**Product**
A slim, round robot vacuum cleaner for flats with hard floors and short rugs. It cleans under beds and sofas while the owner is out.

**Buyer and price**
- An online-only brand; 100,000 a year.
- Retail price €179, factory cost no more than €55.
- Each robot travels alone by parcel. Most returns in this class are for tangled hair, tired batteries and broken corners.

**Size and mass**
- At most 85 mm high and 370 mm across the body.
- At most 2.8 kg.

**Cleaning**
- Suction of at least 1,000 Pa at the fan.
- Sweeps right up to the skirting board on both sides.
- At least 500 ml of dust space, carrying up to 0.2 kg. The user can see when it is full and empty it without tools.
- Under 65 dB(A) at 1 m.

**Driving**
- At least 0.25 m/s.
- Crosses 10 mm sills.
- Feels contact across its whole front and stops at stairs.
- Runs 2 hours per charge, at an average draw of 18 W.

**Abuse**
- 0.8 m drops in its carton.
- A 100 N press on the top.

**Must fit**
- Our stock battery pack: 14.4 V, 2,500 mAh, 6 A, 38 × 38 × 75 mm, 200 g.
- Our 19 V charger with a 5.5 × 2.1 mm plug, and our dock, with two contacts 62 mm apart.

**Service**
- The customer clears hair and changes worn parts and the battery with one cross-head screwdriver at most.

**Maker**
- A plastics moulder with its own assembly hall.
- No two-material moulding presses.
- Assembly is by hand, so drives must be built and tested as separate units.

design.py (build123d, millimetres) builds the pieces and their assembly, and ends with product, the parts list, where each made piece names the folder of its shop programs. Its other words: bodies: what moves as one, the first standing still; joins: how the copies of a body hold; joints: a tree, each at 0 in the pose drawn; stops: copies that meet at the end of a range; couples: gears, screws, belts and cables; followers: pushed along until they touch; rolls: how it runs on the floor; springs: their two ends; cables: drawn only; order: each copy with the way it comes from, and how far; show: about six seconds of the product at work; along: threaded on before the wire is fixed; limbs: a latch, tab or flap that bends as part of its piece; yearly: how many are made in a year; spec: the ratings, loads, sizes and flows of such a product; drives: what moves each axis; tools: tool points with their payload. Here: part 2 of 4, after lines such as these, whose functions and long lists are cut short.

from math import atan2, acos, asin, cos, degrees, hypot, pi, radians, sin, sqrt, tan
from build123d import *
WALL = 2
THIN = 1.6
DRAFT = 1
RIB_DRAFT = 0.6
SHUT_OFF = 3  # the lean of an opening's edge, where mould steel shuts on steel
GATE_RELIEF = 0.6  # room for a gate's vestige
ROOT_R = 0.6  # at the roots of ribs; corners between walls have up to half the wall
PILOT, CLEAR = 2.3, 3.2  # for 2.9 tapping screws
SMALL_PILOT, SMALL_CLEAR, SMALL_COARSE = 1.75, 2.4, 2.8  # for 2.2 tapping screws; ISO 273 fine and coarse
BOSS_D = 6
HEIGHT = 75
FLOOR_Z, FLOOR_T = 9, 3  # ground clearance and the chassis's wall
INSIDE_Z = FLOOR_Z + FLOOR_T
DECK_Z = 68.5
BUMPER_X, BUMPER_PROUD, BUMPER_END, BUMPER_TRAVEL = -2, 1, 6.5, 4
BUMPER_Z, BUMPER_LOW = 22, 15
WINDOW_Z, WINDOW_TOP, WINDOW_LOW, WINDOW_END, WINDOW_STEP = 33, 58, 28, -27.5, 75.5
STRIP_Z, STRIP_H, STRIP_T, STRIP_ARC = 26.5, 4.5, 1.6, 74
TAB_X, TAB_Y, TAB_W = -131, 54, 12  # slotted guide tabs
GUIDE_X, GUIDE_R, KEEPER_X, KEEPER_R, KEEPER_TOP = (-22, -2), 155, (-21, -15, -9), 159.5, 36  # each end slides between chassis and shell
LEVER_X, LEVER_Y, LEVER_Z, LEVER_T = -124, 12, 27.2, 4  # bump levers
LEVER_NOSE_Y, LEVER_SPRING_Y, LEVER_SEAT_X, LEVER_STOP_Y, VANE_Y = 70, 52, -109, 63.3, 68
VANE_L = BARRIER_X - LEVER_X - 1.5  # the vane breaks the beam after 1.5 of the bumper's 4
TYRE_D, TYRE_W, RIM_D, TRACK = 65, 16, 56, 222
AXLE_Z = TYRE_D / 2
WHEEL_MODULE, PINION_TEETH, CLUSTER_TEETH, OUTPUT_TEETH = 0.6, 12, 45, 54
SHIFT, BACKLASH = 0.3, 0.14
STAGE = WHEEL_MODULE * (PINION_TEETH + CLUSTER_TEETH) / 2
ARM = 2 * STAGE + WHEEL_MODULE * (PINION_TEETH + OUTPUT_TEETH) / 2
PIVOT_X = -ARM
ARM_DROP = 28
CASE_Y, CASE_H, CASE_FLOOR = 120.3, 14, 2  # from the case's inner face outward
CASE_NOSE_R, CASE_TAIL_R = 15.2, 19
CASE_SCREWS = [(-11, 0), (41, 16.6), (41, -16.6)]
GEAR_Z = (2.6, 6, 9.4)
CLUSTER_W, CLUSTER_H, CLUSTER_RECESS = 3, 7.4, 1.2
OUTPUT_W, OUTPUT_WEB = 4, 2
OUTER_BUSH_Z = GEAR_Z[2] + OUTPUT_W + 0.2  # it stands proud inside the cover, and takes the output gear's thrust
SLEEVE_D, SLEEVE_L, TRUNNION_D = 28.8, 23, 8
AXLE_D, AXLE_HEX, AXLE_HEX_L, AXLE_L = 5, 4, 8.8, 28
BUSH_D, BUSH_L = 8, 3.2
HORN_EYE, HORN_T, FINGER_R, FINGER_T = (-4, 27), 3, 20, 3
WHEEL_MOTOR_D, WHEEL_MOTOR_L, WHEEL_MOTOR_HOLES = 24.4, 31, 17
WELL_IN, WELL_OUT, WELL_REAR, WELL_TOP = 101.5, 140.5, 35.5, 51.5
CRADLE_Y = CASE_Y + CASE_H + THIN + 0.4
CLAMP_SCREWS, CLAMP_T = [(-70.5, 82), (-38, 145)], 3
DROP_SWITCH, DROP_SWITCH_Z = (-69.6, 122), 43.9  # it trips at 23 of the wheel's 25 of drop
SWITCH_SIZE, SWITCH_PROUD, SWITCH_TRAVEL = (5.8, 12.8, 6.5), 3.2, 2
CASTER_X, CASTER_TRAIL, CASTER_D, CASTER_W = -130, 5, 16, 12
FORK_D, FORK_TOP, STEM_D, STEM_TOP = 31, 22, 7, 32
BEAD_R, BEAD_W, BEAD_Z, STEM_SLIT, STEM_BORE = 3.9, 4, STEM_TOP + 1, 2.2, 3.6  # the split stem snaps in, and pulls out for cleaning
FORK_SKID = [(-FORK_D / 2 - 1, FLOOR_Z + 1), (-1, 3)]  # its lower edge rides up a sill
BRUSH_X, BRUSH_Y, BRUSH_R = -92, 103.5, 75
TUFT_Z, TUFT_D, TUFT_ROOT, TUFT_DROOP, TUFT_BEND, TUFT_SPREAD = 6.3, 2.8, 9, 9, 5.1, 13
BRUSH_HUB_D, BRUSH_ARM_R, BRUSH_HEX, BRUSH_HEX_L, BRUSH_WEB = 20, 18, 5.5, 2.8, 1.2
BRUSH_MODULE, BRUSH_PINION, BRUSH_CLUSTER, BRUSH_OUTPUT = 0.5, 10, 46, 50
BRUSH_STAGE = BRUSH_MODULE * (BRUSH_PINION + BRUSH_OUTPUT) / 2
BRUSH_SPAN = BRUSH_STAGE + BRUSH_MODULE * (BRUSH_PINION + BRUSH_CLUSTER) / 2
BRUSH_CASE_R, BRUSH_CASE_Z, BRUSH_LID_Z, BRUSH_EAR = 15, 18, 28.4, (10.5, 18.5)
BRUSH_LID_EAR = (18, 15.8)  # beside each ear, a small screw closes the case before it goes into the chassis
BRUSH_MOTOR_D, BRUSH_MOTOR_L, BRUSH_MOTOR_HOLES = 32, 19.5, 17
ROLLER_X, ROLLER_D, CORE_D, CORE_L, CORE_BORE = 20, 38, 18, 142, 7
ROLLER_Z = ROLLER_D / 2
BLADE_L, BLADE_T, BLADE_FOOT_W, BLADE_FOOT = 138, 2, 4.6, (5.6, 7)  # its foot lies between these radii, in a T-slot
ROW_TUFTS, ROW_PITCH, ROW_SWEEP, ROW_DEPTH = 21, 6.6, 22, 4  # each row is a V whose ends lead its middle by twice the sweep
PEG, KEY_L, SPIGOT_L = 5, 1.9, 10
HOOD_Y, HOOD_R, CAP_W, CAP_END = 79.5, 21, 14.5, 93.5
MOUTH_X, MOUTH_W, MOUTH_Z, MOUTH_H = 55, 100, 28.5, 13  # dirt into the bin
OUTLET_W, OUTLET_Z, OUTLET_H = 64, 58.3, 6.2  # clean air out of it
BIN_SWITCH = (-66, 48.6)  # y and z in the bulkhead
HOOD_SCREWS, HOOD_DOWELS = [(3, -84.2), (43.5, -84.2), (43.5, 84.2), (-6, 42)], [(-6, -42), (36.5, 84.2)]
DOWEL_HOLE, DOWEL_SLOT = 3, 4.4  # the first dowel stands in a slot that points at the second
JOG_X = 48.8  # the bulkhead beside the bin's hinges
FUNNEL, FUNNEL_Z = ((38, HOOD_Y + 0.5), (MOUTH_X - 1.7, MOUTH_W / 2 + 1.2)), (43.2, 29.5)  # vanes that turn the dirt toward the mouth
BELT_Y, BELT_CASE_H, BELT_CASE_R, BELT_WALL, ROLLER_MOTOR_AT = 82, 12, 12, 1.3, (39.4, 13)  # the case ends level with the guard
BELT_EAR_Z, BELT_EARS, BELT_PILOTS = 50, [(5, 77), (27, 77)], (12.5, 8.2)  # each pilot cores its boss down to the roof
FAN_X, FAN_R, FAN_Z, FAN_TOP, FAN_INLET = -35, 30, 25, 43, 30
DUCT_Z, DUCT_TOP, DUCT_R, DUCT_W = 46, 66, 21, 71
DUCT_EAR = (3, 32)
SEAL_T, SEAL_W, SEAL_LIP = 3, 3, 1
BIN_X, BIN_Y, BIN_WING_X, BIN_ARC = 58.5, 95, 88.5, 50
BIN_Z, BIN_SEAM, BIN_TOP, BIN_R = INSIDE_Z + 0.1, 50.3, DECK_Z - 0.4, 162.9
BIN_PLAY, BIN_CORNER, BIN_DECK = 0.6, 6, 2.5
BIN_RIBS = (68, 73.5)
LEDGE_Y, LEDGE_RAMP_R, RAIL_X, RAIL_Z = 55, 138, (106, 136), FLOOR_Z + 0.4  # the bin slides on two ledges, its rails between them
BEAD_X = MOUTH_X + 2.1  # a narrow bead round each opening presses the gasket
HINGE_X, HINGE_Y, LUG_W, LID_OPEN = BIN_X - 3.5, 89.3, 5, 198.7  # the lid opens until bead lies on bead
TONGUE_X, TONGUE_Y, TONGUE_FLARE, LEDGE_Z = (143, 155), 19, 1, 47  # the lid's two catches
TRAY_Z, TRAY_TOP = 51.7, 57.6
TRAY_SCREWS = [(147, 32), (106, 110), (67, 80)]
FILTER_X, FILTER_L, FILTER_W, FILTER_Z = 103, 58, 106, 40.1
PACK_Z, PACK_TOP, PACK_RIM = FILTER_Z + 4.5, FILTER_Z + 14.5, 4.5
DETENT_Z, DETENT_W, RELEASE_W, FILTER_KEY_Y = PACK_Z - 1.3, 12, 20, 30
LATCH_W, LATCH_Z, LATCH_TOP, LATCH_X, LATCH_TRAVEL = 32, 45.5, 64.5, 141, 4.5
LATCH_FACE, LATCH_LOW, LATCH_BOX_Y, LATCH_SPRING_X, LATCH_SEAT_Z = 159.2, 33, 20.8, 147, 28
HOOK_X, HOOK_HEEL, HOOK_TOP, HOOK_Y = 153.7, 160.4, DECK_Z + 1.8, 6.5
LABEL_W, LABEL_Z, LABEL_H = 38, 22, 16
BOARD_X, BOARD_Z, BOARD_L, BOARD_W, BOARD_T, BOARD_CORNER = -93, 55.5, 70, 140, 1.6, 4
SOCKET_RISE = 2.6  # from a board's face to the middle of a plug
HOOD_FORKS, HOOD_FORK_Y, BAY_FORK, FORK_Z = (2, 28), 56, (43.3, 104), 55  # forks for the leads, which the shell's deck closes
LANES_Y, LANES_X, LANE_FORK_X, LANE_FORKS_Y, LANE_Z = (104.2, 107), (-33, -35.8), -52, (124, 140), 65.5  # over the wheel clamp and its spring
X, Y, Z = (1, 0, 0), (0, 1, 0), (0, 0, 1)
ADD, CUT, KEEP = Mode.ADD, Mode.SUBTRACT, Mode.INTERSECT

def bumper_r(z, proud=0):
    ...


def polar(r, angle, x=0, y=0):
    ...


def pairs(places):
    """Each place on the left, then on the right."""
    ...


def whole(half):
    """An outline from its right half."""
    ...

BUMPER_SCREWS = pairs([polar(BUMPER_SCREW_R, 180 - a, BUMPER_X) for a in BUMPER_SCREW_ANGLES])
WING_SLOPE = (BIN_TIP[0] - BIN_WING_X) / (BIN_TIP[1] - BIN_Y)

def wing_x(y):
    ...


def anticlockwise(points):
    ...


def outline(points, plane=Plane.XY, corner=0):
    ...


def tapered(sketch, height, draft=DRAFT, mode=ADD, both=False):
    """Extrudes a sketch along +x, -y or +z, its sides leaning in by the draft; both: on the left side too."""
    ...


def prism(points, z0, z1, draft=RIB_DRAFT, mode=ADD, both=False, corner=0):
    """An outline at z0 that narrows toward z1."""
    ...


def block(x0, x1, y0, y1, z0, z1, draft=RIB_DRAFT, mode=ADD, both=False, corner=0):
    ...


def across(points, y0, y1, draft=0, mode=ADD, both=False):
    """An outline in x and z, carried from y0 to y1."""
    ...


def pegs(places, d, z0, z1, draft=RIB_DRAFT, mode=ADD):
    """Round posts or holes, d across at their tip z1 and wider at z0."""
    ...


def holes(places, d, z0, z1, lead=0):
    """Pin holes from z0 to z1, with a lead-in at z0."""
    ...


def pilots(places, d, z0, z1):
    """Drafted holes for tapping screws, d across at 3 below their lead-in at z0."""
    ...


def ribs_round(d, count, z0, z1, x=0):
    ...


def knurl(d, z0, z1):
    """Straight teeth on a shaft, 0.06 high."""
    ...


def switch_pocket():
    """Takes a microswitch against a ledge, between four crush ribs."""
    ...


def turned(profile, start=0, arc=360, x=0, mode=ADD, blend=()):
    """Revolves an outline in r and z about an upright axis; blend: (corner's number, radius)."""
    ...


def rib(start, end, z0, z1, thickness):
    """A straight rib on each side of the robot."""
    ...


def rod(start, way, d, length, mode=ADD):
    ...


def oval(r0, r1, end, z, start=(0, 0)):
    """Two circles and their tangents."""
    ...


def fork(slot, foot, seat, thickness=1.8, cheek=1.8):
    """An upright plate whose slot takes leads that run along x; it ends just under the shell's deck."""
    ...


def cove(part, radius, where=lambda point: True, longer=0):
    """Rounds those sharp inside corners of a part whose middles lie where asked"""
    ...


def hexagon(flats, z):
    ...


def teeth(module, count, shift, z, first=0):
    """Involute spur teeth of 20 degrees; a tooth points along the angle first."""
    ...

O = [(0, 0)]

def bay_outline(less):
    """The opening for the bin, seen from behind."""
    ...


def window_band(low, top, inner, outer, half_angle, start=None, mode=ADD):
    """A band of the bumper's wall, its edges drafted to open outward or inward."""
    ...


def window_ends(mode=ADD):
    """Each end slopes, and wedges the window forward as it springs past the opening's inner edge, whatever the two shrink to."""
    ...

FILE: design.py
def make_bumper_window():
    gap, step = 0.15, WINDOW_STEP + 0.1
    with BuildPart() as window:
        window_band(WINDOW_Z + gap, WINDOW_TOP - gap, -2.5, -0.3, 85)
        for start in (95, 180 + step):
            window_band(WINDOW_LOW + gap, WINDOW_Z + 1, -2.5, -0.3, (85 - step) / 2, start)
        window_band(WINDOW_Z - 1.5, WINDOW_TOP + 1.5, -3.1, -WALL - 0.03, 85)  # flange behind the wall; the ends spring into the opening
        window_ends(KEEP)
    return window.part


def make_bumper_strip():
    low, top = STRIP_Z, STRIP_Z + STRIP_H
    with BuildPart() as strip:
        turned([(bumper_r(low, 0.03), low), (bumper_r(low, STRIP_T), low), (bumper_r(top, STRIP_T), top), (bumper_r(top, 0.03), top)],
               180 - STRIP_ARC, 2 * STRIP_ARC, BUMPER_X, blend=[(2, 0.5)])
    return strip.part


def gate_relief(mode=ADD):
    """In the skirt, under the bumper's gate"""
    front = BUMPER_X - bumper_r(BUMPER_Z)
    block(front - 20, front + WALL + 1, -4.5, 4.5, BUMPER_Z, BUMPER_Z - GATE_RELIEF, 30, mode)


def make_bumper_skirt():
    r, under = bumper_r(BUMPER_Z), BUMPER_Z - WALL
    with BuildPart() as skirt:
        turned([(r, BUMPER_Z), (158.4, BUMPER_Z), (158.5, under), (r - 1.7, under), (r - 1.6, BUMPER_LOW), (r - 0.2, BUMPER_LOW)], 80, 200, BUMPER_X,
               blend=[(3, THIN / 2)])
        gate_relief(CUT)
        across([(BUMPER_END, 25), (40, 25), (40, 10), (-20, 10), (-20, BUMPER_LOW - 0.1), (BUMPER_END - 0.1, under - 1)], -170, 170, mode=CUT)
        # Guide tabs, whose slots stop the bumper both ways
        prism([(-153.4, TAB_Y - TAB_W / 2), (TAB_X + 6, TAB_Y - TAB_W / 2), (TAB_X + 6, TAB_Y + TAB_W / 2), (-150, TAB_Y + TAB_W / 2)], BUMPER_Z, under, both=True)
        with BuildSketch(Plane.XY.offset(under)):
            with Locations(pairs([(TAB_X - BUMPER_TRAVEL / 2, TAB_Y)])):
                RectangleRounded(BUMPER_TRAVEL + 6.1, 6.5, 2.8)
        extrude(amount=WALL, mode=CUT)
        # A tongue at each end lies on the chassis, under the shell's keepers
        prism([(x, sqrt(radius ** 2 - x ** 2)) for radius, xs in ((GUIDE_R, GUIDE_X), (160, GUIDE_X[::-1])) for x in xs], BUMPER_Z, under, both=True)
        holes(BUMPER_SCREWS, SMALL_CLEAR, under, BUMPER_Z)
        holes(BUMPER_SCREWS, 4.4, under, under - 1)  # flat seats for the screws' heads
    return skirt.part


LEVER_NOSE_R = 2.5
LEVER_NOSE_X = BUMPER_X - sqrt((bumper_r(LEVER_Z + LEVER_T / 2, -WALL) - LEVER_NOSE_R - 0.03) ** 2 - LEVER_NOSE_Y ** 2)


def make_bump_lever():
    """The right lever about its pivot; the left one is the same, turned over"""
    nose, spring, vane = (LEVER_NOSE_X - LEVER_X, LEVER_NOSE_Y - LEVER_Y), LEVER_SPRING_Y - LEVER_Y, VANE_Y - LEVER_Y
    with BuildPart() as lever:
        for way in (-1, 1):
            top = way * LEVER_T / 2
            prism([(-1.5, 0), (1.5, 0), (1.5, vane - 0.8), (VANE_L, vane - 0.8), (VANE_L, vane + 0.8), (1.5, vane + 0.8), (1.5, nose[1] + 1.5),
                   (nose[0], nose[1] + 1.5), (nose[0], nose[1] - 1.5), (-1.5, nose[1] - 1.5)], 0, top, DRAFT)
            pegs(O, 9, 0, top, DRAFT)
            pegs([nose], 2 * LEVER_NOSE_R - 0.1, 0, top - 0.8 * way, DRAFT)
            pegs([nose], 2 * LEVER_NOSE_R - 1.7, top - 0.8 * way, top, 45)  # leads the bumper on
        rod((1, spring, 0), (1, 0, 0), 3.4, 3.5)
        holes(O, 5.7, LEVER_T / 2, -LEVER_T / 2)
        holes([nose], 1.8, LEVER_T / 2, -LEVER_T / 2)
    return lever.part


# Bin


def bin_outline(inset, z):
    """The bin in plan: a box with two wings, out to the body's wall."""
    with BuildSketch(Plane.XY.offset(z)) as sketch:
        wing = lambda y: (wing_x(y) + inset * hypot(1, WING_SLOPE), y)
        Polygon(*anticlockwise(whole([(BIN_X + inset, BIN_Y - inset), wing(BIN_Y - inset), wing(130), (170, 130)])), align=None)
        with Locations(Rot(0, 0, 180)):
            Circle(BIN_R - inset, mode=KEEP)
    return sketch.sketch


def latch_box(rim, foot):
    """Walls that part the latch from the dust."""
    x, y = LATCH_X - 0.3, LATCH_BOX_Y
    prism([(x - 2, -y - 2), (160.4, -y - 2), (160.4, -y + 0.2), (x + 0.1, -y + 0.2), (x + 0.1, y - 0.2), (160.4, y - 0.2), (160.4, y + 2), (x - 2, y + 2)], foot, rim)


def off_latch(point):
    """All but the two corners in which the latch's apron slides."""
    return point.X < LATCH_FACE - 1 or abs(abs(point.Y) - LATCH_BOX_Y) > 1


def seal_outline(more, z):
    """The outer edge of the lid's seal, which runs round the dust and leaves the latch outside."""
    with BuildSketch(Plane.XY.offset(z)) as sketch:
        add(bin_outline(0.9 - more, 0))
        with Locations((LATCH_X - 1.2 + more, 0)):
            Rectangle(40, 2 * (LATCH_BOX_Y + 0.8 - more), align=(Align.MIN, Align.CENTER), mode=CUT)
    return sketch.sketch


def under_ledge(mode=ADD):
    """The room under each of the tub's ledges, which widens toward the floor and is open there."""
    with BuildPart() as room:
        block(TONGUE_X[0] + 0.3, TONGUE_X[1] - 0.3, TONGUE_Y - 0.2, 30, LEDGE_Z, 5, -SHUT_OFF, both=True)
        block(LATCH_X - 5, BIN_R, -LATCH_BOX_Y - 0.65, LATCH_BOX_Y + 0.65, 5, LEDGE_Z + 1, mode=KEEP)
    add(room.part, mode=mode)


def tongue_ends(mode=ADD):
    """The lid's tongues are wider at their roots."""
    block(TONGUE_X[0] - TONGUE_FLARE, TONGUE_X[1] + TONGUE_FLARE, -25, 25, BIN_TOP + 1, LEDGE_Z - 4, SHUT_OFF, mode)


def beside_tongue(low, mode=ADD):
    """The slot between each of the lid's tongues and the wall, open to the roof."""
    with BuildPart() as slot:
        block(LATCH_X, LATCH_FACE, TONGUE_Y - 0.17, LATCH_BOX_Y + 0.2, BIN_TOP + 1, low, both=True)
        tongue_ends(KEEP)
    add(slot.part, mode=mode)


def latch_notch(way, mode=ADD):
    """The latch's window in the wall, below the seam (way -1) or above it."""
    end = LATCH_TOP + 0.3 if way > 0 else LATCH_Z - LATCH_TRAVEL - 0.05
    block(155, 190, -LATCH_W / 2 - 0.6, LATCH_W / 2 + 0.6, BIN_SEAM - way, end, DRAFT, mode)


def lug(y0, y1, way):
    """A hinge lug on the front wall, fast below the seam (way -1) or above it."""
    with BuildSketch(Plane.XZ.offset(-y0)) as sketch:
        with Locations((HINGE_X, BIN_SEAM)):
            Circle(3)
        add(outline([(HINGE_X, BIN_SEAM), (BIN_X + 1, BIN_SEAM), (BIN_X + 1, BIN_SEAM + 9 * way), (HINGE_X - 2, BIN_SEAM + 2 * way)]))
    tapered(sketch.sketch, y0 - y1, 0, both=True)


def bead(width, z, height):
    """A rim 1 wide round an opening in the bin's front wall"""
    ring = lambda more, x: outline([(-width / 2 - more, z - more), (width / 2 + more, z - more), (width / 2 + more, z + height + more),
                                    (-width / 2 - more, z + height + more)], Plane.YZ.offset(x), more)
    with BuildPart() as rim:
        tapered(ring(2, BEAD_X), BIN_X + 1 - BEAD_X, 0)
        tapered(ring(1, BEAD_X), BIN_X + 1 - BEAD_X, 0, CUT)
    add(rim.part)


def make_bin_tub():
    floor = BIN_Z + BIN_DECK
    with BuildPart() as tub:
        tapered(bin_outline(0, BIN_SEAM), BIN_Z - BIN_SEAM, RIB_DRAFT)
        with BuildPart(mode=CUT):
            tapered(bin_outline(WALL, BIN_SEAM), floor - BIN_SEAM, RIB_DRAFT)
            turned([(0, floor), (150.4, floor), (170, floor + 12.6), (170, 60), (0, 60)], mode=KEEP)
        latch_box(BIN_SEAM, BIN_Z + 1)
        with BuildPart():
            for y in BIN_RIBS:
                block(sqrt((BIN_R - 1.4) ** 2 - (y + 1) ** 2) - 9, BIN_R, y - 1, y + 1, BIN_Z + 1, BIN_SEAM, both=True)
            pegs(O, 2 * BIN_R - WALL, BIN_Z, BIN_SEAM, 0, KEEP)
        cove(tub.part, WALL / 2, off_latch)
        # A hollow post seats the latch's spring and stops its screw; two ledges take the lid's catches
        spring = [(LATCH_SPRING_X, 0)]
        pegs(spring, 13.4, BIN_Z + 2, LATCH_SEAT_Z)
        pegs(spring, 9.8, BIN_Z, LATCH_SEAT_Z - WALL, mode=CUT)
        holes(spring, 5.8, LATCH_SEAT_Z, LATCH_SEAT_Z - WALL)
        under_ledge(CUT)
        block(TONGUE_X[0] + 0.5, TONGUE_X[1] - 0.5, TONGUE_Y + 0.2, LATCH_BOX_Y + 0.8, LEDGE_Z, BIN_SEAM, both=True)
        turned([(151, BIN_Z), (151, 5), (170, 5), (170, BIN_Z + 12.2)], mode=CUT)
        for start, arc in ((-BIN_ARC - 1, 9), (-14, 28), (BIN_ARC - 8, 9)):  # rebates along the lower edge
            turned([(BIN_R - 1, 15), (170, 15), (170, 24.5), (BIN_R - 0.9, 24.5)] if arc < 10 else [(BIN_R - 1, 15), (170, 15), (170, 21.6), (BIN_R - 0.9, 21.6)], start, arc, mode=CUT)
        latch_notch(-1, CUT)
        block(BIN_X - 1, BIN_X + 4, -MOUTH_W / 2, MOUTH_W / 2, MOUTH_Z, MOUTH_Z + MOUTH_H, 0, CUT)
        bead(MOUTH_W, MOUTH_Z, MOUTH_H)
        # Lead-in along the front edge, and two rails that run between the chassis's ledges
        across([(BIN_X - 1, BIN_Z - 1), (BIN_X + 3.4, BIN_Z - 1), (BIN_X - 1, BIN_Z + 3.4)], -BIN_Y - 1, BIN_Y + 1, mode=CUT)
        (front, rear), y = RAIL_X, LEDGE_Y - 0.3
        prism([(front, y - 3.5), (front + 6, y), (rear, y), (rear, y - 2), (front + 6.5, y - 2), (front + 1, y - 5.2)], BIN_Z + 1, RAIL_Z, both=True)
        pegs([(FILTER_X, 0)], 9, BIN_Z + 1, RAIL_Z, 30)  # a dimple takes the sprue, level with the rails
        pegs([(FILTER_X, 0)], 6, floor, RAIL_Z + BIN_DECK, 30, CUT)
        lug(HINGE_Y, HINGE_Y + LUG_W, -1)
        for side in (-1, 1):
            rod((HINGE_X, side * (HINGE_Y - 1), BIN_SEAM), (0, side, 0), 1.99, LUG_W + 2, CUT)
    return tub.part


def make_bin_lid():
    roof = BIN_TOP - BIN_DECK
    with BuildPart() as lid:
        tapered(bin_outline(0, BIN_SEAM), BIN_TOP - BIN_SEAM)
        tapered(bay_outline(0.35), 130, 0, KEEP)
        tapered(bin_outline(WALL, BIN_SEAM), roof - BIN_SEAM, mode=CUT)
        latch_box(BIN_SEAM, roof + 1)
        cove(lid.part, WALL / 2, off_latch)
        for y in BIN_RIBS:
            end = sqrt((BIN_R - 1.2) ** 2 - (y + 1) ** 2)
            block(end - 3, end, y - 0.8, y + 0.8, roof + 1, BIN_SEAM, both=True)
        pegs(pairs(TRAY_SCREWS), 4.6, roof + 1, TRAY_TOP)
        pilots(pairs(TRAY_SCREWS), SMALL_PILOT, TRAY_TOP, roof)
        latch_notch(1, CUT)
        block(HOOK_X - 0.4, HOOK_HEEL + 0.5, -HOOK_Y - 0.5, HOOK_Y + 0.5, roof - 1.5, BIN_TOP + 1, mode=CUT)  # for the latch's hook
        block(BIN_X - 1, BIN_X + 4, -OUTLET_W / 2, OUTLET_W / 2, OUTLET_Z, OUTLET_Z + OUTLET_H, 0, CUT)
        bead(OUTLET_W, OUTLET_Z, OUTLET_H)
        lug(HINGE_Y - LUG_W - 0.25, HINGE_Y - 0.25, 1)
        for side in (-1, 1):
            rod((HINGE_X, side * (HINGE_Y + 1), BIN_SEAM), (0, -side, 0), 2.2, LUG_W + 2, CUT)
        tapered(seal_outline(0.1, BIN_SEAM), TRAY_Z - BIN_SEAM, 0, CUT)  # rebate for the seal
        # Two springy tongues catch 0.7 under the ledges; their ramps let go at about 12 N
        tongue = [(-1.6, -3.4), (-0.2, -3.4), (0.9, -1.4), (0.9, -0.7), (0.06, 0.05), (0.06, roof + 1 - LEDGE_Z), (-1.9, roof + 1 - LEDGE_Z)]
        with BuildPart():
            tapered(outline([(TONGUE_Y + u, LEDGE_Z + v) for u, v in tongue], Plane.YZ.offset(LATCH_X)), 20, 0, both=True)
            tongue_ends(KEEP)
        beside_tongue(LEDGE_Z + 0.05, CUT)
    return lid.part


def filter_block(less, z0, z1, draft=0, mode=ADD):
    x, y = FILTER_L / 2 - less, FILTER_W / 2 - less
    block(FILTER_X - x, FILTER_X + x, -y, y, z0, z1, draft, mode, corner=max(4 - less, 1))


def tray_outline(inset, z):
    with BuildSketch(Plane.XY.offset(z)) as sketch:
        add(bin_outline(WALL + 0.3 + inset, 0))
        with Locations((LATCH_X - 2.6 - inset, 0)):
            Rectangle(40, 2 * (LATCH_BOX_Y + 2.3 + inset), align=(Align.MIN, Align.CENTER), mode=CUT)
        with Locations(pairs([(139 - inset, sum(BIN_RIBS) / 2)])):
            Rectangle(20, BIN_RIBS[1] - BIN_RIBS[0] + 2.2 + 2 * inset, align=(Align.MIN, Align.CENTER), mode=CUT)
    return sketch.sketch


FILTER_ENDS = [Pos(FILTER_X, 0) * Rot(0, 0, turn) * Pos(FILTER_L / 2, 0) for turn in (0, 180)]


def make_bin_tray():
    """The blue deck in the lid that parts dust from clean air and holds the filter."""
    under = TRAY_TOP - THIN
    with BuildPart() as tray:
        tapered(tray_outline(0, TRAY_Z), TRAY_TOP - TRAY_Z)
        fillet(tray.edges().filter_by(lambda edge: TRAY_Z + 1 < edge.center().Z < TRAY_TOP - 1), 0.8)  # clears the lid's round corners
        tapered(tray_outline(1.4, TRAY_Z), under - TRAY_Z, mode=CUT)
        filter_block(-1.7, under + 1, FILTER_Z, RIB_DRAFT)
        filter_block(-0.3, FILTER_Z - 1, under, RIB_DRAFT, CUT)
        filter_block(PACK_RIM, under - 1, TRAY_TOP + 1, 0, CUT)
        # Two release tabs with windows for the frame's detents, and two slots for its keys
        x0, x1 = FILTER_X - FILTER_L / 2 - 3, FILTER_X + FILTER_L / 2 + 3
        block(x0, x1, RELEASE_W / 2, RELEASE_W / 2 + 1.8, FILTER_Z - 1, under, mode=CUT, both=True)
        block(x0, x1, RELEASE_W / 2 + 1, FILTER_W, FILTER_Z - 1, FILTER_Z + 5, 0, CUT, True)
        block(x0, x1, -DETENT_W / 2 - 0.5, DETENT_W / 2 + 0.5, DETENT_Z, DETENT_Z + 3.4, 0, CUT)
        with Locations(FILTER_ENDS):
            block(-1, 3, FILTER_KEY_Y - 1.6, FILTER_KEY_Y + 1.6, FILTER_Z, under, mode=CUT)
        holes(pairs(TRAY_SCREWS), SMALL_COARSE, under, TRAY_TOP)
    return tray.part


def make_filter_frame():
    """Carries mesh, foam and pleated pack; two square detents hold it on its gasket, and two keys keep it from going in upside down"""
    top, grid = PACK_TOP + 0.8, FILTER_Z + 1.2
    with BuildPart() as frame:
        filter_block(0, DETENT_Z, top, RIB_DRAFT)
        filter_block(1.3, PACK_Z - 1, FILTER_Z, RIB_DRAFT)
        with Locations(FILTER_ENDS):
            across([(-0.5, DETENT_Z), (1.05, DETENT_Z), (1.05, DETENT_Z + 0.5), (-0.5, DETENT_Z + 3.6)], -DETENT_W / 2, DETENT_W / 2)
            block(-0.8, 1.5, FILTER_KEY_Y - 0.9, FILTER_KEY_Y + 0.9, DETENT_Z, top)
        filter_block(1.3, top, PACK_Z, RIB_DRAFT, CUT)
        filter_block(2.6, PACK_Z, grid, RIB_DRAFT, CUT)
        with BuildSketch(Plane.XY.offset(FILTER_Z)):
            with Locations((FILTER_X, 0)):
                with GridLocations(26.5, 25.2, 2, 4):
                    RectangleRounded(24, 22.7, 1.5)
        extrude(amount=2, mode=CUT)
    return frame.part


def make_filter_mesh():
    with BuildPart() as mesh:
        filter_block(2.75, FILTER_Z + 1.2, FILTER_Z + 1.5)
    return mesh.part


def make_filter_foam():
    with BuildPart() as foam:
        filter_block(2.6, FILTER_Z + 1.5, PACK_Z)
    return foam.part


def make_pleated_filter():
    low, top, pleats, span = PACK_Z, PACK_TOP, 16, FILTER_W - 2 * PACK_RIM
    with BuildPart() as pack:
        filter_block(1.5, low, top)
        filter_block(PACK_RIM, low, top, 0, CUT)
        folds = [(span * (k / pleats / 2 - 0.5), (low + 0.2, top - 1.6)[k % 2]) for k in range(2 * pleats + 1)]
        tapered(outline([*folds, *[(y, z + 1.4) for y, z in reversed(folds)]], Plane.YZ.offset(FILTER_X - FILTER_L / 2 + 3)), FILTER_L - 6, 0)
    return pack.part


def make_filter_gasket():
    """Soft EPDM foam between the pack's rim and the tray, squeezed from 2 to 1.4"""
    with BuildPart() as gasket:
        filter_block(1.5, PACK_TOP, PACK_TOP + 2)
        filter_block(PACK_RIM, PACK_TOP, PACK_TOP + 2, 0, CUT)
    return gasket.part


def make_lid_seal():
    """Bridges the gap between lid and tray and lies on the tub's rim, squeezed from 2 to 1.4"""
    with BuildPart() as seal:
        tapered(seal_outline(0, TRAY_Z), -2, 0)
        tapered(tray_outline(2.2, TRAY_Z), -2, 0, CUT)
    return seal.part


def make_inlet_flap():
    """Hangs inside the bin's mouth from its upper edge"""
    with BuildPart() as flap:
        block(-MOUTH_H - 7, 0, -MOUTH_W / 2 - 2, MOUTH_W / 2 + 2, 0, 0.5, 0, corner=1)
    return flap.part


def latch_face(half, z0, z1, x, top_r, low_r):
    with BuildSketch(Plane.YZ.offset(x)) as sketch:
        Polygon((-half, z0), (half, z0), (half, z1), (-half, z1), align=None)
        fillet(sketch.vertices().group_by(Axis.Y)[-1], top_r)
        fillet(sketch.vertices().group_by(Axis.Y)[0], low_r)
    return sketch.sketch


def make_bin_latch():
    half, plate, skin = LATCH_W / 2, LATCH_FACE, THIN - 0.1
    with BuildPart() as latch:
        # Finger pocket
        for end in (LATCH_X, plate + 4):
            tapered(latch_face(half, LATCH_Z, LATCH_TOP, plate, 2, 4), end - plate, RIB_DRAFT)
        pegs(O, 2 * BIN_R - 0.4, 0, HEIGHT, 0, KEEP)
        # Apron that slides behind the window, and the stem that the spring sits round
        tapered(latch_face(LATCH_BOX_Y - 0.4, LATCH_LOW, BIN_SEAM - 0.3, plate, 1, 1), -1.8, RIB_DRAFT)
        stem, foot = [(LATCH_SPRING_X, 0)], LATCH_SEAT_Z - WALL
        pegs(stem, 5.4, LATCH_Z + 1, foot)
        pilots(stem, PILOT, foot, LATCH_Z - 1)
        # Twin hook with a lead-in of 23 degrees; its heel runs on the lid, so that it cannot cock
        with BuildPart():
            across([(HOOK_X, LATCH_TOP - 1), (HOOK_HEEL, LATCH_TOP - 1), (HOOK_HEEL, BIN_TOP - 1.3), (HOOK_HEEL - 0.4, BIN_TOP - 0.1), (plate, BIN_TOP),
                    (plate, HOOK_TOP), (plate - 0.5, HOOK_TOP), (HOOK_X, DECK_Z - 0.3)], -HOOK_Y - 1, HOOK_Y + 1)
            prism([(150, HOOK_Y - 1.85), (plate, HOOK_Y - 2), (162, HOOK_Y - 1.95), (162, HOOK_Y - 0.05), (plate, HOOK_Y), (150, HOOK_Y - 0.15)], LATCH_TOP - 2, HEIGHT, 0, KEEP, True)
        tapered(latch_face(half - skin, LATCH_Z + skin, LATCH_TOP - skin, 165, 1, 4 - skin), LATCH_X + THIN - 165, RIB_DRAFT, CUT)
        cove(latch.part, ROOT_R, lambda p: abs(p.X - LATCH_X - THIN) < 0.1)
    return latch.part


def make_label():
    wall = lambda z, more: (BIN_R - (BIN_SEAM - z) * tan(radians(RIB_DRAFT)) + more, z)
    half, top = degrees(LABEL_W / 2 / BIN_R), LABEL_Z + LABEL_H
    with BuildPart() as label:
        turned([wall(LABEL_Z, 0.02), wall(LABEL_Z, 0.22), wall(top, 0.22), wall(top, 0.02)], -half, 2 * half)
    return label.part


# Wheel modules: x runs from the pivot to the axle, z outward from the case's inner face. Gears and journals are greased


def arm_outline(inset, z):
    return oval(CASE_NOSE_R - inset, CASE_TAIL_R - inset, (ARM, 0), z)


GEAR_PINS = [(STAGE, 0), (2 * STAGE, 0)]
AXLE = [(ARM, 0)]


def make_left_wheel_case():
    with BuildPart() as case:
        tapered(arm_outline(0, CASE_H), -CASE_H)
        # Horn for the spring; its rear edge stops the arm's drop
        with BuildSketch(Plane.XY.offset(CASE_H)):
            with Locations(HORN_EYE):
                Circle(-HORN_EYE[0])
            Polygon((-11, 9), (0, 9), (0, HORN_EYE[1]), (2 * HORN_EYE[0], HORN_EYE[1]), align=None)
        extrude(amount=-HORN_T)
        holes([HORN_EYE], 3, CASE_H, CASE_H - HORN_T)
        block(-FINGER_R, 1 - CASE_NOSE_R, -FINGER_T / 2, FINGER_T / 2, CASE_H, 0)  # rises into the drop switch
        tapered(arm_outline(THIN, CASE_H), CASE_FLOOR - CASE_H, mode=CUT)
        cove(case.part, THIN / 2, lambda p: abs(p.Z - CASE_FLOOR) < 0.1 and p.X > -CASE_NOSE_R)
        pegs(CASE_SCREWS[1:], 4.8, CASE_H, 0, DRAFT)
        pegs(CASE_SCREWS[:1], 4.8, 1, CASE_H)
        block(-14.2, CASE_SCREWS[0][0], -1.6, 1.6, 1, CASE_H)
        pilots(CASE_SCREWS, SMALL_PILOT, CASE_H, CASE_FLOOR)
        # Motor sleeve, which is the inner journal; the ends of its ribs locate the arm
        pegs(O, SLEEVE_D - 0.5, 0, -SLEEVE_L)
        with PolarLocations(0, 2, -35, 140):
            block(13.5, CASE_NOSE_R + 0.5, -0.8, 0.8, 0, WELL_IN + 0.3 - CASE_Y)
        pegs(O, WHEEL_MOTOR_D + 0.2, -SLEEVE_L, 0, mode=CUT)
        cove(case.part, 0.5, lambda p: p.Z < 0.1)
        holes(O, 6.6, 0, CASE_FLOOR)
        holes(pairs([(0, WHEEL_MOTOR_HOLES / 2)]), CLEAR, 0, CASE_FLOOR)
        for pin, z in zip(GEAR_PINS, GEAR_Z):
            pegs([pin], 5, 1, z - 0.2)
            holes([pin], 1.97, z - 0.2, 0, 0.3)
        pegs(AXLE, 11, 1, 1.2 + BUSH_L)
        cove(case.part, ROOT_R, lambda p: p.X > ARM - 6 and abs(p.Y) < 6)
        holes(AXLE, BUSH_D - 0.06, 1.2 + BUSH_L, 1.2, 0.3)
        ribs_round(BUSH_D, 6, 1, 0.8 + BUSH_L, ARM)
        holes(AXLE, AXLE_D + 0.6, 0, 2)
    return case.part


def make_right_wheel_case():
    with BuildPart() as case:
        add(make_left_wheel_case())
        mirror(about=Plane.XZ, mode=Mode.REPLACE)
    return case.part


def make_wheel_cover():
    top = CASE_H + THIN
    with BuildPart() as cover:
        tapered(arm_outline(0, CASE_H), THIN)
        pegs(CASE_SCREWS[1:], 5.2, CASE_H, top)
        holes(CASE_SCREWS, SMALL_CLEAR, CASE_H, top)
        pegs(O, TRUNNION_D, top - 1, top + 3.6)
        pegs(O, TRUNNION_D - 3.6, top + 3.6, top, mode=CUT)
        for pin, z in zip(GEAR_PINS, GEAR_Z):
            pegs([pin], 4.6, CASE_H + 1, z + CLUSTER_H + 0.2)
            pegs([pin], 4.6, CASE_H + 1, top + 1.6)
            holes([pin], 2.05, z + CLUSTER_H + 0.2, 16.2, 0.3)
        pegs(AXLE, 11, CASE_H + 1, CASE_H + BUSH_L + 1.4)
        pegs(AXLE, 11, CASE_H + 1, OUTER_BUSH_Z)
        holes(AXLE, BUSH_D - 0.06, OUTER_BUSH_Z, OUTER_BUSH_Z + BUSH_L, 0.3)
        ribs_round(BUSH_D, 6, OUTER_BUSH_Z + 0.4, OUTER_BUSH_Z + BUSH_L + 0.2, ARM)
        holes(AXLE, AXLE_D + 0.6, CASE_H, CASE_H + BUSH_L + 0.3)
    return cover.part

def make_wheel_pinion():
    with BuildPart() as pinion:
        extrude(teeth(WHEEL_MODULE, PINION_TEETH, SHIFT, 0), 3.6)
        holes(O, 1.98, 0, 3.6)
    return pinion.part


def make_wheel_cluster():
    with BuildPart() as gear:
        extrude(teeth(WHEEL_MODULE, CLUSTER_TEETH, -SHIFT, 0, 180 + 180 / CLUSTER_TEETH), CLUSTER_W)
        extrude(teeth(WHEEL_MODULE, PINION_TEETH, SHIFT, CLUSTER_W), CLUSTER_H - CLUSTER_W)
        turned([(3.4, 0), (3.6, CLUSTER_RECESS), (10.4, CLUSTER_RECESS), (10.6, 0)], mode=CUT)
        holes(O, 2.12, 0, CLUSTER_H)
    return gear.part


def make_wheel_gear():
    with BuildPart() as gear:
        extrude(teeth(WHEEL_MODULE, OUTPUT_TEETH, -SHIFT, GEAR_Z[2], 180 + 180 / OUTPUT_TEETH), OUTPUT_W)
        web, top = GEAR_Z[2] + OUTPUT_WEB, GEAR_Z[2] + OUTPUT_W
        turned([(4.5, top), (4.7, web), (12.8, web), (13, top)], mode=CUT)
        pegs(O, 8.8, GEAR_Z[2] + 1, 1.4 + BUSH_L)
        holes(O, AXLE_D - 0.06, 1.4 + BUSH_L, CASE_H, 0.3)
    return gear.part


AXLE_END = CASE_H + BUSH_L
AXLE_TIP = AXLE_END - AXLE_L
AXLE_SHOULDER = AXLE_TIP + AXLE_HEX_L
AXLE_KNURL, AXLE_TAP, AXLE_DRILL = (2 + BUSH_L, CASE_H - 1), 4.5, 6


def wheel_axle_blank():
    with BuildPart() as axle:
        pegs(O, AXLE_D, AXLE_SHOULDER, AXLE_END, 0)
        chamfer(axle.edges().group_by(Axis.Z)[-1], 0.4)
        tapered(hexagon(AXLE_HEX, AXLE_SHOULDER), -AXLE_HEX_L, 0)
    return axle.part


def make_wheel_axle():
    """It is knurled under its gear, and tapped M2 for the hub's screw."""
    with BuildPart() as axle:
        add(wheel_axle_blank())
        holes(O, 2, AXLE_TIP, AXLE_TIP + AXLE_TAP)
        holes(O, 1.6, AXLE_TIP, AXLE_TIP + AXLE_DRILL)
    return axle.part


def make_axle_bush():
    r, bore = BUSH_D / 2, AXLE_D / 2 + 0.03
    with BuildPart() as bush:
        turned([(bore, 0), (r - 0.6, 0), (r - 0.25, 0.2), (r, 0.2), (r, BUSH_L - 0.2), (r - 0.25, BUSH_L - 0.2), (r - 0.6, BUSH_L), (bore, BUSH_L)])
    return bush.part


WHEEL_MID = TRACK / 2 - CASE_Y


def make_wheel_hub():
    r, half, shoulder, tip = RIM_D / 2, TYRE_W / 2, AXLE_SHOULDER - WHEEL_MID - 0.2, AXLE_TIP - WHEEL_MID
    with BuildPart() as hub:
        turned([(0, -half + 1), (4, -half + 1), (4.2, -1), (r - 2, -1), (r - 1.8, -half), (r - 0.15, -half), (r, -1.5), (r + 1, -1), (r + 1.1, 0), (r + 1, 1), (r, 1.5),
                (r - 0.15, half), (r - 1.8, half), (r - 2, 1), (4.2, 1), (4, shoulder), (0, shoulder)])
        with PolarLocations(0, 6):
            for way in (-1, 1):
                block(3.5, r - 1.2, -0.7, 0.7, 0, way * (half - 2))
        cove(hub.part, 0.8, lambda p: hypot(p.X, p.Y) < r - 1)
        tapered(hexagon(AXLE_HEX + 0.1, shoulder), tip - shoulder, 0, CUT)
        pegs(O, AXLE_HEX - 0.2, shoulder, shoulder - 0.6, 45, CUT)
        pegs(O, 4.6, -half, tip - WALL, mode=CUT)
        holes(O, 2.2, tip, tip - WALL)
    return hub.part


def make_tyre():
    r, half, lugs = RIM_D / 2 - 0.6, TYRE_W / 2, 24  # stretched onto its rim
    with BuildPart() as tyre:
        pegs(O, TYRE_D, -half, half, 0)
        for way in (-1, 1):  # two staggered rows of lugs
            with PolarLocations(0, lugs, 90 / lugs * way):
                block(TYRE_D / 2 - 1.8, TYRE_D / 2 + 1, -1.6, 1.6, way * (half + 1), way * 0.8, DRAFT, CUT)
        turned([(0, -half), (r - 0.15, -half), (r, -1.5), (r + 1.1, -1), (r + 1.2, 0), (r + 1.1, 1), (r, 1.5), (r - 0.15, half), (0, half)], mode=CUT)
    return tyre.part


def make_right_wheel_clamp():
    """Closes both pivot cradles, stops the arm both ways, holds the drop switch and carries the sensors' leads over the spring."""
    top = WELL_TOP + CLAMP_T
    bar = PIVOT_X + (top - AXLE_Z) * tan(radians(ARM_DROP))
    (ax, ay), (bx, by), (sx, sy) = *CLAMP_SCREWS, DROP_SWITCH
    with BuildPart() as clamp:
        prism([(ax - 4, ay - 4), (ax + 4, ay - 4), (-30, WELL_IN - 4), (-30, by + 4), (bx + 2, by + 4), (bx - 4, by + 2.2), (bx - 9, CRADLE_Y + 3.4), (PIVOT_X - 6.8, CRADLE_Y + 3.4),
               (PIVOT_X - 6.8, CRADLE_Y - 0.2), (bar, CRADLE_Y - 0.2), (bar, sy + 8.3), (sx - 4.9, sy + 8.3), (sx - 4.9, sy - 8.3), (PIVOT_X - 17.3, WELL_IN + 1),
               (ax - 4, ay + 6)], top, WELL_TOP, DRAFT)
        block(PIVOT_X - 17, -38.2, WELL_IN - 2.7, WELL_IN + 0.2, WELL_TOP + 1, AXLE_Z + 5)
        block(PIVOT_X - 6.6, PIVOT_X + 6.6, CRADLE_Y - 0.1, CRADLE_Y + 3, WELL_TOP + 1, AXLE_Z + 0.2)
        rod((PIVOT_X, 95, AXLE_Z), (0, 1, 0), SLEEVE_D - 0.2, 10, CUT)
        rod((PIVOT_X, 133, AXLE_Z), (0, 1, 0), TRUNNION_D + 0.2, 8, CUT)
        rise = asin((CASE_TAIL_R - CASE_NOSE_R) / ARM)
        block(-33.5, -31, CASE_Y + 9, CASE_Y + CASE_H + 1, WELL_TOP + 1, AXLE_Z + CASE_NOSE_R / cos(rise) + (-31 - PIVOT_X) * tan(rise))
        block(sx - 4.6, sx + 4.6, sy - 8, sy + 8, WELL_TOP + 1, DROP_SWITCH_Z + 2.6)
        with Locations((sx, sy, DROP_SWITCH_Z)):
            switch_pocket()
        holes(CLAMP_SCREWS, CLEAR, top, WELL_TOP)
        with Locations((LANE_FORK_X, sum(LANES_Y) / 2)):
            fork(5.4, top, BOARD_Z + BOARD_T + SOCKET_RISE - 1.4, cheek=1.5)
        with Locations([Pos(sum(LANES_X) / 2, y) * Rot(0, 0, 90) for y in LANE_FORKS_Y]):
            fork(5.4, top, LANE_Z - 1.4, cheek=1.5)
    return clamp.part


def make_left_wheel_clamp():
    with BuildPart() as clamp:
        add(make_right_wheel_clamp())
        mirror(about=Plane.XZ, mode=Mode.REPLACE)
    return clamp.part


# Caster, about its swivel, which is greased


def make_caster_fork():
    top, low, cheek = FORK_TOP - 0.5, FORK_SKID[1][1], CASTER_W / 2 + 0.3
    with BuildPart() as fork:
        turned([(0, top), (FORK_D / 2 - 0.3, top), (FORK_D / 2, low), (FORK_D / 2 - THIN, low), (FORK_D / 2 - THIN - 0.3, top - WALL), (0, top - WALL)], blend=[(1, 1.5)])
        with BuildPart():
            block(-FORK_D, FORK_D, cheek - 0.15, cheek + 1.8, top - 1, low, both=True)
            pegs(O, FORK_D - THIN, low, top, 0, KEEP)
        cove(fork.part, 0.8)
        across([*FORK_SKID, (FORK_SKID[0][0], low)], -FORK_D, FORK_D, mode=CUT)
        pegs(O, STEM_D + 3, top - 1, FORK_TOP)
        # Split stem; its beads go in at 25 degrees and come out at 35
        r, tip = STEM_D / 2 - 0.05, BEAD_Z + 2
        pegs(O, 2 * r - 0.1, top, tip)
        with BuildPart():
            turned([(0, BEAD_Z - 1), (BEAD_R - 0.7, BEAD_Z - 1), (BEAD_R, BEAD_Z), (BEAD_R, BEAD_Z + 0.3), (BEAD_R - 0.8, tip), (0, tip)])
            block(-BEAD_W / 2, BEAD_W / 2, -STEM_D, STEM_D, STEM_TOP - 1, tip + 1, 0, KEEP)
        pegs(O, STEM_BORE, tip, top, mode=CUT)
        block(-STEM_D, STEM_D, -STEM_SLIT / 2, STEM_SLIT / 2, tip + 0.1, FORK_TOP, mode=CUT)
        rod((CASTER_TRAIL, -20, CASTER_D / 2), (0, 1, 0), 1.95, 40, CUT)
    return fork.part


def make_caster_roller():
    r, half = CASTER_D / 2, CASTER_W / 2
    with BuildPart() as roller:
        with BuildSketch(Plane.XZ):
            with BuildLine():
                ThreePointArc((r - 1.2, -half), (r, 0), (r - 1.2, half))
                Polyline((r - 1.2, half), (r - 2.6, half), (r - 2.8, 1), (2.8, 1), (2.6, half), (1.08, half), (1.08, -half), (2.6, -half), (2.8, -1), (r - 2.8, -1), (r - 2.6, -half), (r - 1.2, -half))
            make_face()
        revolve()
    return roller.part


# Side brush drives: x runs from the brush's axis to the motor's

BRUSH_FLOOR = BRUSH_CASE_Z + THIN
BRUSH_GEAR_Z = (BRUSH_FLOOR + 0.6, BRUSH_FLOOR + 4.4)
BRUSH_GEAR_W, BRUSH_GEAR_WEB = 3.2, 1.8
BRUSH_PIN, BRUSH_PIN_Z = [(BRUSH_STAGE, 0)], BRUSH_CASE_Z - 4


def brush_outline(inset, z):
    return oval(BRUSH_CASE_R - inset, BRUSH_CASE_R - inset, (BRUSH_SPAN, 0), z)


def make_brush_case():
    with BuildPart() as case:
        tapered(brush_outline(0, BRUSH_LID_Z), BRUSH_CASE_Z - BRUSH_LID_Z)
        pegs(pairs([BRUSH_EAR]), 8, BRUSH_LID_Z, BRUSH_LID_Z - WALL)
        pegs(pairs([BRUSH_LID_EAR]), 4.6, BRUSH_LID_Z, BRUSH_CASE_Z)
        pilots(pairs([BRUSH_LID_EAR]), SMALL_PILOT, BRUSH_LID_Z, BRUSH_FLOOR)
        holes(pairs([BRUSH_EAR]), CLEAR, BRUSH_LID_Z, BRUSH_LID_Z - WALL)
        tapered(brush_outline(1.4, BRUSH_LID_Z), BRUSH_FLOOR - BRUSH_LID_Z, mode=CUT)
        pegs(O, 10.2, BRUSH_CASE_Z + 1, FLOOR_Z + 0.3)
        pegs(O, 10, BRUSH_CASE_Z + 1, BRUSH_GEAR_Z[0] - 0.1)
        pegs(O, 7.15, BRUSH_GEAR_Z[0], FLOOR_Z, mode=CUT)
        pegs(BRUSH_PIN, 4.4, BRUSH_CASE_Z + 1, BRUSH_GEAR_Z[0] - 0.4)
        pegs(BRUSH_PIN, 5, BRUSH_CASE_Z + 1, BRUSH_PIN_Z)
        holes(BRUSH_PIN, 1.97, BRUSH_GEAR_Z[0] - 0.4, BRUSH_PIN_Z, 0.3)
    return case.part


def make_brush_lid():
    top, motor = BRUSH_LID_Z + THIN, [(BRUSH_SPAN, 0)]
    with BuildPart() as lid:
        tapered(brush_outline(0, BRUSH_LID_Z), THIN)
        tapered(brush_outline(1.55, BRUSH_LID_Z), -1)  # tongue that centres it in the case
        tapered(brush_outline(2.7, BRUSH_LID_Z - 1), 1, mode=CUT)
        pegs(pairs([BRUSH_EAR]), 8, BRUSH_LID_Z, top)
        pegs(pairs([BRUSH_LID_EAR]), 4.8, BRUSH_LID_Z, top)
        holes(pairs([BRUSH_LID_EAR]), SMALL_CLEAR, top, BRUSH_LID_Z)
        holes(pairs([BRUSH_EAR]), CLEAR, top, BRUSH_LID_Z)
        pegs(O, 3.3, top - 1, BRUSH_GEAR_Z[1] - 3)  # the output gear's upper journal
        pegs(O, 5, top - 1, BRUSH_GEAR_Z[0] + BRUSH_GEAR_W + 0.2)
        pegs(O, 1.8, top, BRUSH_GEAR_Z[1] + 1, mode=CUT)
        pegs(BRUSH_PIN, 4.6, top - 1, BRUSH_GEAR_Z[1] + 2.7)
        holes(BRUSH_PIN, 2.05, BRUSH_GEAR_Z[1] + 2.7, BRUSH_CASE_Z + 10.4, 0.3)
        holes(motor, 6.4, top, BRUSH_LID_Z)
        holes(pairs([(BRUSH_SPAN, BRUSH_MOTOR_HOLES / 2)]), 2.2, top, BRUSH_LID_Z)
    return lid.part


def make_brush_pinion():
    with BuildPart() as pinion:
        extrude(teeth(BRUSH_MODULE, BRUSH_PINION, SHIFT, 0, 180), 4)
        holes(O, 1.99, 0, 4)
    return pinion.part


def make_brush_cluster():
    low, high = BRUSH_GEAR_Z
    with BuildPart() as gear:
        extrude(teeth(BRUSH_MODULE, BRUSH_PINION, SHIFT, low - 0.3, 180), high - low + 0.3)
        extrude(teeth(BRUSH_MODULE, BRUSH_CLUSTER, -SHIFT, high, 180 / BRUSH_CLUSTER), 2.5)
        holes(O, 2.1, low - 1, high + 3)
    return gear.part


def make_brush_gear():
    low, neck = BRUSH_GEAR_Z[0], FLOOR_Z - 0.7
    with BuildPart() as gear:
        extrude(teeth(BRUSH_MODULE, BRUSH_OUTPUT, -SHIFT, low, 180 / BRUSH_OUTPUT), BRUSH_GEAR_W)
        turned([(3.6, low + BRUSH_GEAR_W), (3.8, low + BRUSH_GEAR_WEB), (9.8, low + BRUSH_GEAR_WEB), (10, low + BRUSH_GEAR_W)], mode=CUT)
        pegs(O, 6.9, low + 1, neck)
        tapered(hexagon(BRUSH_HEX, neck), -BRUSH_HEX_L, RIB_DRAFT)
        pegs(O, 3.3, low + BRUSH_GEAR_W, neck + 4.6, mode=CUT)
        pilots(O, SMALL_PILOT, neck - BRUSH_HEX_L, neck + 3.5)
    return gear.part


def brush_hub_blank():
    top, low = FLOOR_Z - 0.7, FLOOR_Z - 5.8
    with BuildPart() as hub:
        pegs(O, BRUSH_HUB_D, top, top - THIN, DRAFT)
        pegs(O, BRUSH_HEX + 3.6, top - 1, low, DRAFT)
        with PolarLocations(0, 3):
            block(TUFT_ROOT - 1.5, BRUSH_ARM_R, -2.4, 2.4, top, low - 0.5, DRAFT)
            block(4, TUFT_ROOT, -0.8, 0.8, top - 1, low, DRAFT)
        tapered(hexagon(BRUSH_HEX + 0.15, top), -BRUSH_HEX_L, RIB_DRAFT, CUT)
        holes(O, 4.8, low, top - BRUSH_HEX_L - BRUSH_WEB)
        holes(O, SMALL_CLEAR, low, top)
    return hub.part


TUFT_SEAT = Pos(TUFT_ROOT, 0, TUFT_Z) * Rot(0, TUFT_DROOP, 0)


def make_brush_hub():
    with BuildPart() as hub:
        add(brush_hub_blank())
        with PolarLocations(0, 3):
            with Locations(TUFT_SEAT):
                rod((0, 0, 0), X, TUFT_D - 0.1, 12, CUT)
    return hub.part


def make_tuft():
    """A bundle of nylon bristles that fans out toward its tip. Free, it would reach 4 below the floor, which bends it up."""
    length, root, strands = BRUSH_R - TUFT_ROOT, 14, 7
    step = TUFT_SPREAD / strands
    fan = [(root - 2, -1.2)]
    for k in range(strands):
        y = (k - (strands - 1) / 2) * step
        fan += [(length - abs(y) / 4, y - 0.6), (length - abs(y) / 4, y + 0.6)]
        fan += [(length * 0.55, (y + step / 2) * 0.5)] * (k < strands - 1)
    with BuildPart() as tuft:
        rod((0, 0, 0), (1, 0, 0), TUFT_D, root)
        with Locations(Pos(root - 2, 0) * Rot(0, -TUFT_BEND, 0) * Pos(2 - root, 0)):
            prism([*fan, (root - 2, 1.2)], -0.7, 0.7, 0)
    return tuft.part


def plain_ring(inner, outer, thickness):
    with BuildPart() as ring:
        pegs(O, outer, 0, thickness, 0)
        holes(O, inner, 0, thickness)
    return ring.part


def make_brush_felt():
    return plain_ring(7, 14, 1)


def make_roller_felt():
    return plain_ring(10.4, 20, 3)


def make_fan_gasket():
    """Between fan and duct, squeezed from 4.5 to 3."""
    return plain_ring(FAN_INLET, FAN_INLET + 11, 4.5)


# Roller, along z from its middle toward the drive


def roller_section():
    """The extruded core: a tube with a T-slot for each blade."""
    (low, high), play = BLADE_FOOT, 0.1
    with BuildSketch() as section:
        Circle(CORE_D / 2)
        Circle(CORE_BORE / 2, mode=CUT)
        with PolarLocations(0, 2):
            add(outline(whole([(low - play, BLADE_FOOT_W / 2 + play), (high + play, BLADE_FOOT_W / 2 + play), (high + play, BLADE_T / 2 + play),
                               (CORE_D, BLADE_T / 2 + play)])), mode=CUT)
    return section.sketch


def tuft_seat(row, z):
    """The floor of a tuft's hole, x outward. The roller turns toward smaller angles, so each V gathers toward the middle."""
    reach = ROW_PITCH * (ROW_TUFTS - 1) / 2
    return Pos(0, 0, z) * Rot(0, 0, 90 + 180 * row + ROW_SWEEP * (1 - 2 * abs(z) / reach)) * Pos(CORE_D / 2 - ROW_DEPTH, 0)


ROW_SEATS = [tuft_seat(row, ROW_PITCH * (k - (ROW_TUFTS - row - 1) / 2)) for row in (0, 1) for k in range(ROW_TUFTS - row)]  # the rows are staggered


def make_roller_core():
    with BuildPart() as core:
        extrude(roller_section(), CORE_L / 2, both=True)
        with Locations(ROW_SEATS):
            rod((0, 0, 0), X, TUFT_D - 0.1, CORE_D / 2, CUT)
    return core.part


def make_roller_tuft():
    """A bundle of nylon bristles."""
    length = (ROLLER_D - CORE_D) / 2 + ROW_DEPTH - 0.2
    with BuildPart() as tuft:
        turned([(0, 0), (TUFT_D / 2, 0), (TUFT_D / 2, ROW_DEPTH + 0.5), (2.4, length), (0, length)])
    return tuft.part


def blade_section():
    low, high = BLADE_FOOT
    return whole([(low, BLADE_FOOT_W / 2), (high, BLADE_FOOT_W / 2), (high, BLADE_T / 2), (CORE_D / 2 + 1, BLADE_T / 2), (ROLLER_D / 2 - 1, 0.6)])


def make_roller_blade():
    with BuildPart() as blade:
        prism(blade_section(), -BLADE_L / 2, BLADE_L / 2, 0)
    return blade.part


def roller_plug(flange):
    """Flange on z = 0, a spigot for the core's bore, and two keys that enter its slots and shut the blades in."""
    pegs(O, CORE_D, 0, flange)
    pegs(O, CORE_BORE - 0.25, 0, -SPIGOT_L)
    pegs(O, CORE_BORE + 0.06, 0, -2.9, 0)
    knurl(CORE_BORE + 0.1, -2.4, 0.5)
    pegs(O, CORE_BORE - 3.4, -SPIGOT_L, 0, mode=CUT)
    with PolarLocations(0, 2):
        block(BLADE_FOOT[0] + 0.1, CORE_D / 2 - 0.4, -BLADE_T / 2, BLADE_T / 2, 0.5, -KEY_L, 0)


def make_drive_plug():
    neck = BELT_Y - 5.7 - CORE_L / 2
    with BuildPart() as plug:
        roller_plug(2.8)
        pegs(O, 8, 1, neck)
        block(-PEG / 2, PEG / 2, -PEG / 2, PEG / 2, neck, neck + 5.2, corner=0.8)
        chamfer(plug.edges().group_by(Axis.Z)[-1], 0.5)
        pegs(O, 2.4, -1, neck + 3.5, mode=CUT)
    return plug.part


IDLE_Z, IDLE_PIN_DEPTH = HOOD_Y + 1 - CORE_L / 2, 8  # from the core's end to the idle bearing


def make_idle_plug():
    with BuildPart() as plug:
        roller_plug(2)
        pegs(O, 7, 1, IDLE_Z - 1)
        pegs(O, 5, 1, IDLE_Z)
        holes(O, 2.98, IDLE_Z, IDLE_Z - IDLE_PIN_DEPTH, 0.3)
    return plug.part


def make_roller_cap():
    half = CAP_W / 2
    with BuildPart() as cap:
        with BuildSketch() as sketch:
            Circle(half)
            Rectangle(CAP_W, half, align=(Align.CENTER, Align.MAX))
        tapered(sketch.sketch, 7, RIB_DRAFT)
        holes(O, 9.98, 0, 4.5, 0.4)
        ribs_round(10, 6, 0.8, 4.8)
        holes(O, 8, 0, 5.6)
    return cap.part


def hood_section(r, plane):
    """The roller's chamber, and its roof that rises to the mouth."""
    front, crown = polar(r, 178, ROLLER_X, ROLLER_Z), polar(r, 95, ROLLER_X, ROLLER_Z)
    rear = MOUTH_X - WALL + (r > HOOD_R)
    with BuildSketch(plane) as sketch:
        with BuildLine():
            ThreePointArc(front, polar(r, 135, ROLLER_X, ROLLER_Z), crown)
            Polyline(crown, (rear - 0.4, crown[1] + 2.9), (rear, INSIDE_Z), (front[0] - 0.25, INSIDE_Z), front)
        make_face()
    return sketch.sketch


def arch(width, plane, flare=0.25):
    with BuildSketch(plane) as sketch:
        with BuildLine():
            a, b = polar(width / 2, 2, ROLLER_X, ROLLER_Z), polar(width / 2, 178, ROLLER_X, ROLLER_Z)
            ThreePointArc(a, (ROLLER_X, ROLLER_Z + width / 2), b)
            Polyline(b, (b[0] - flare, INSIDE_Z), (a[0] + flare, INSIDE_Z), a)
        make_face()
    return sketch.sketch


def belt_opening(mode=ADD):
    """The belt case's bearing reaches through the housing's end wall."""
    tapered(arch(23.8, Plane.XZ.offset(-90), 0.4), 15, 0, mode)


def dowel_slot(width, z):
    (x0, y0), (x1, y1) = HOOD_DOWELS
    with BuildSketch(Plane.XY.offset(z)) as sketch:
        with Locations((x0, y0)):
            SlotCenterToCenter(DOWEL_SLOT - DOWEL_HOLE, width, degrees(atan2(y1 - y0, x1 - x0)))
    return sketch.sketch


def make_roller_housing():
    side = lambda y: Plane.XZ.offset(-y)
    ends = lambda y, y1=None: block(-20, 70, -y, y1 or y, INSIDE_Z, DECK_Z, mode=KEEP)
    out, jog = HOOD_Y + WALL + 0.2, JOG_X
    with BuildPart() as housing:
        tapered(hood_section(HOOD_R + 2.6, side(90)), 180, 0)
        ends(out)
        # Bulkhead of the bin bay, set back beside the bin's hinges
        prism(whole([(MOUTH_X, out + 0.4), (jog + 2.8, out + 0.4), (jog + 2.8, BIN_Y), (jog, BIN_Y), (jog, out - 2.4), (MOUTH_X - 2.8, out - 2.4)]), INSIDE_Z, DECK_Z - 0.2)
        cove(housing.part, ROOT_R, longer=10)
        block(MOUTH_X - 1.5, MOUTH_X, -MOUTH_W / 2 - 6, MOUTH_W / 2 + 6, INSIDE_Z, DECK_Z - 0.2, 0)
        with BuildPart():
            tapered(arch(CAP_W + 4.2, side(-HOOD_Y)), 20, 0)
            ends(CAP_END + 1.9)
        pegs(HOOD_SCREWS, BOSS_D + 0.6, INSIDE_Z, INSIDE_Z + 8.2)
        tapered(dowel_slot(BOSS_D + 0.1, INSIDE_Z), 5, RIB_DRAFT)
        pegs(HOOD_DOWELS[1:], BOSS_D, INSIDE_Z, INSIDE_Z + 5)
        pegs(pairs([DUCT_EAR]), BOSS_D, 30, DUCT_Z)
        pegs(BELT_EARS, BOSS_D, 30, BELT_EAR_Z)
        block(44, 48.5, DUCT_W / 2 - 0.1, DUCT_W / 2 + 1.6, 40, DUCT_Z + 6, both=True)  # guides the duct onto its gasket
        with Locations(pairs([(x, HOOD_FORK_Y) for x in HOOD_FORKS])):
            fork(3.4, 28, FORK_Z, 2, 2.2)
        with BuildPart(mode=CUT):
            tapered(hood_section(HOOD_R, side(90)), 180, 0)
            ends(HOOD_Y)
        cove(housing.part, 0.8, lambda p: abs(p.Y) < HOOD_Y + 0.1 and p.X < MOUTH_X - 1 and (abs(p.Y) > HOOD_Y - 0.5 or p.X > MOUTH_X - 3) and p.Z < 44)
        with BuildPart(mode=CUT):
            tapered(arch(CAP_W + 0.3, side(-HOOD_Y + 3)), 25, 0)
            ends(CAP_END)
        belt_opening(CUT)
        rib(*FUNNEL, *FUNNEL_Z, 1.8)
        tapered(dowel_slot(DOWEL_HOLE, INSIDE_Z), 3.4, 0, CUT)
        tapered(dowel_slot(DOWEL_HOLE + 1, INSIDE_Z), 0.6, 45, CUT)
        holes(HOOD_DOWELS[1:], DOWEL_HOLE, INSIDE_Z, INSIDE_Z + 3.4, 0.5)
        pilots(HOOD_SCREWS, PILOT, INSIDE_Z, INSIDE_Z + 9)
        pilots(pairs([DUCT_EAR]), PILOT, DUCT_Z, DUCT_Z - 9)
        for place, depth in zip(BELT_EARS, BELT_PILOTS):
            pilots([place], PILOT, BELT_EAR_Z, BELT_EAR_Z - depth)
        for w, z, h in ((MOUTH_W, MOUTH_Z, MOUTH_H), (OUTLET_W, OUTLET_Z, OUTLET_H)):
            block(MOUTH_X - 3.2, MOUTH_X + 1, -w / 2, w / 2, z, z + h, 0, CUT)
        y, z = BIN_SWITCH
        block(BIN_SWITCH_X - SWITCH_SIZE[2] - THIN, MOUTH_X - 1.5, y - 8.3, y + 8.3, 44, z + 4.6)
        with Locations(BIN_SENSE):
            switch_pocket()
    return housing.part


def make_bin_gasket():
    """Soft EPDM foam, 4 kPa at a quarter's squeeze. Only the bin's two beads press it, from 3 to 2.1, with about 3 N; it lies flat, x for the robot's height."""
    with BuildPart() as gasket:
        with BuildSketch() as sketch:
            add(outline(whole([(MOUTH_Z - 4.5, MOUTH_W / 2 + 4.5), (MOUTH_Z + MOUTH_H + 4.5, MOUTH_W / 2 + 4.5), (OUTLET_Z - 4, OUTLET_W / 2 + 4.5), (BIN_TOP, OUTLET_W / 2 + 4.5)])))
            for w, z, h in ((MOUTH_W, MOUTH_Z, MOUTH_H), (OUTLET_W, OUTLET_Z, OUTLET_H)):
                with Locations((z + h / 2, 0)):
                    Rectangle(h, w, mode=CUT)
            fillet(sketch.vertices(), 1)
        extrude(amount=SEAL_T)
    return gasket.part


def make_duct_gasket():
    """Between the bulkhead and the duct's open end, squeezed from 3 to 2.1; it lies flat like the bin's."""
    with BuildPart() as gasket:
        block(DUCT_Z - 0.2, BIN_TOP, -DUCT_W / 2 - 2, DUCT_W / 2 + 2, 0, 3, 0, corner=1)
        block(OUTLET_Z, OUTLET_Z + OUTLET_H, -OUTLET_W / 2, OUTLET_W / 2, 0, 3, 0, CUT, corner=1)
    return gasket.part
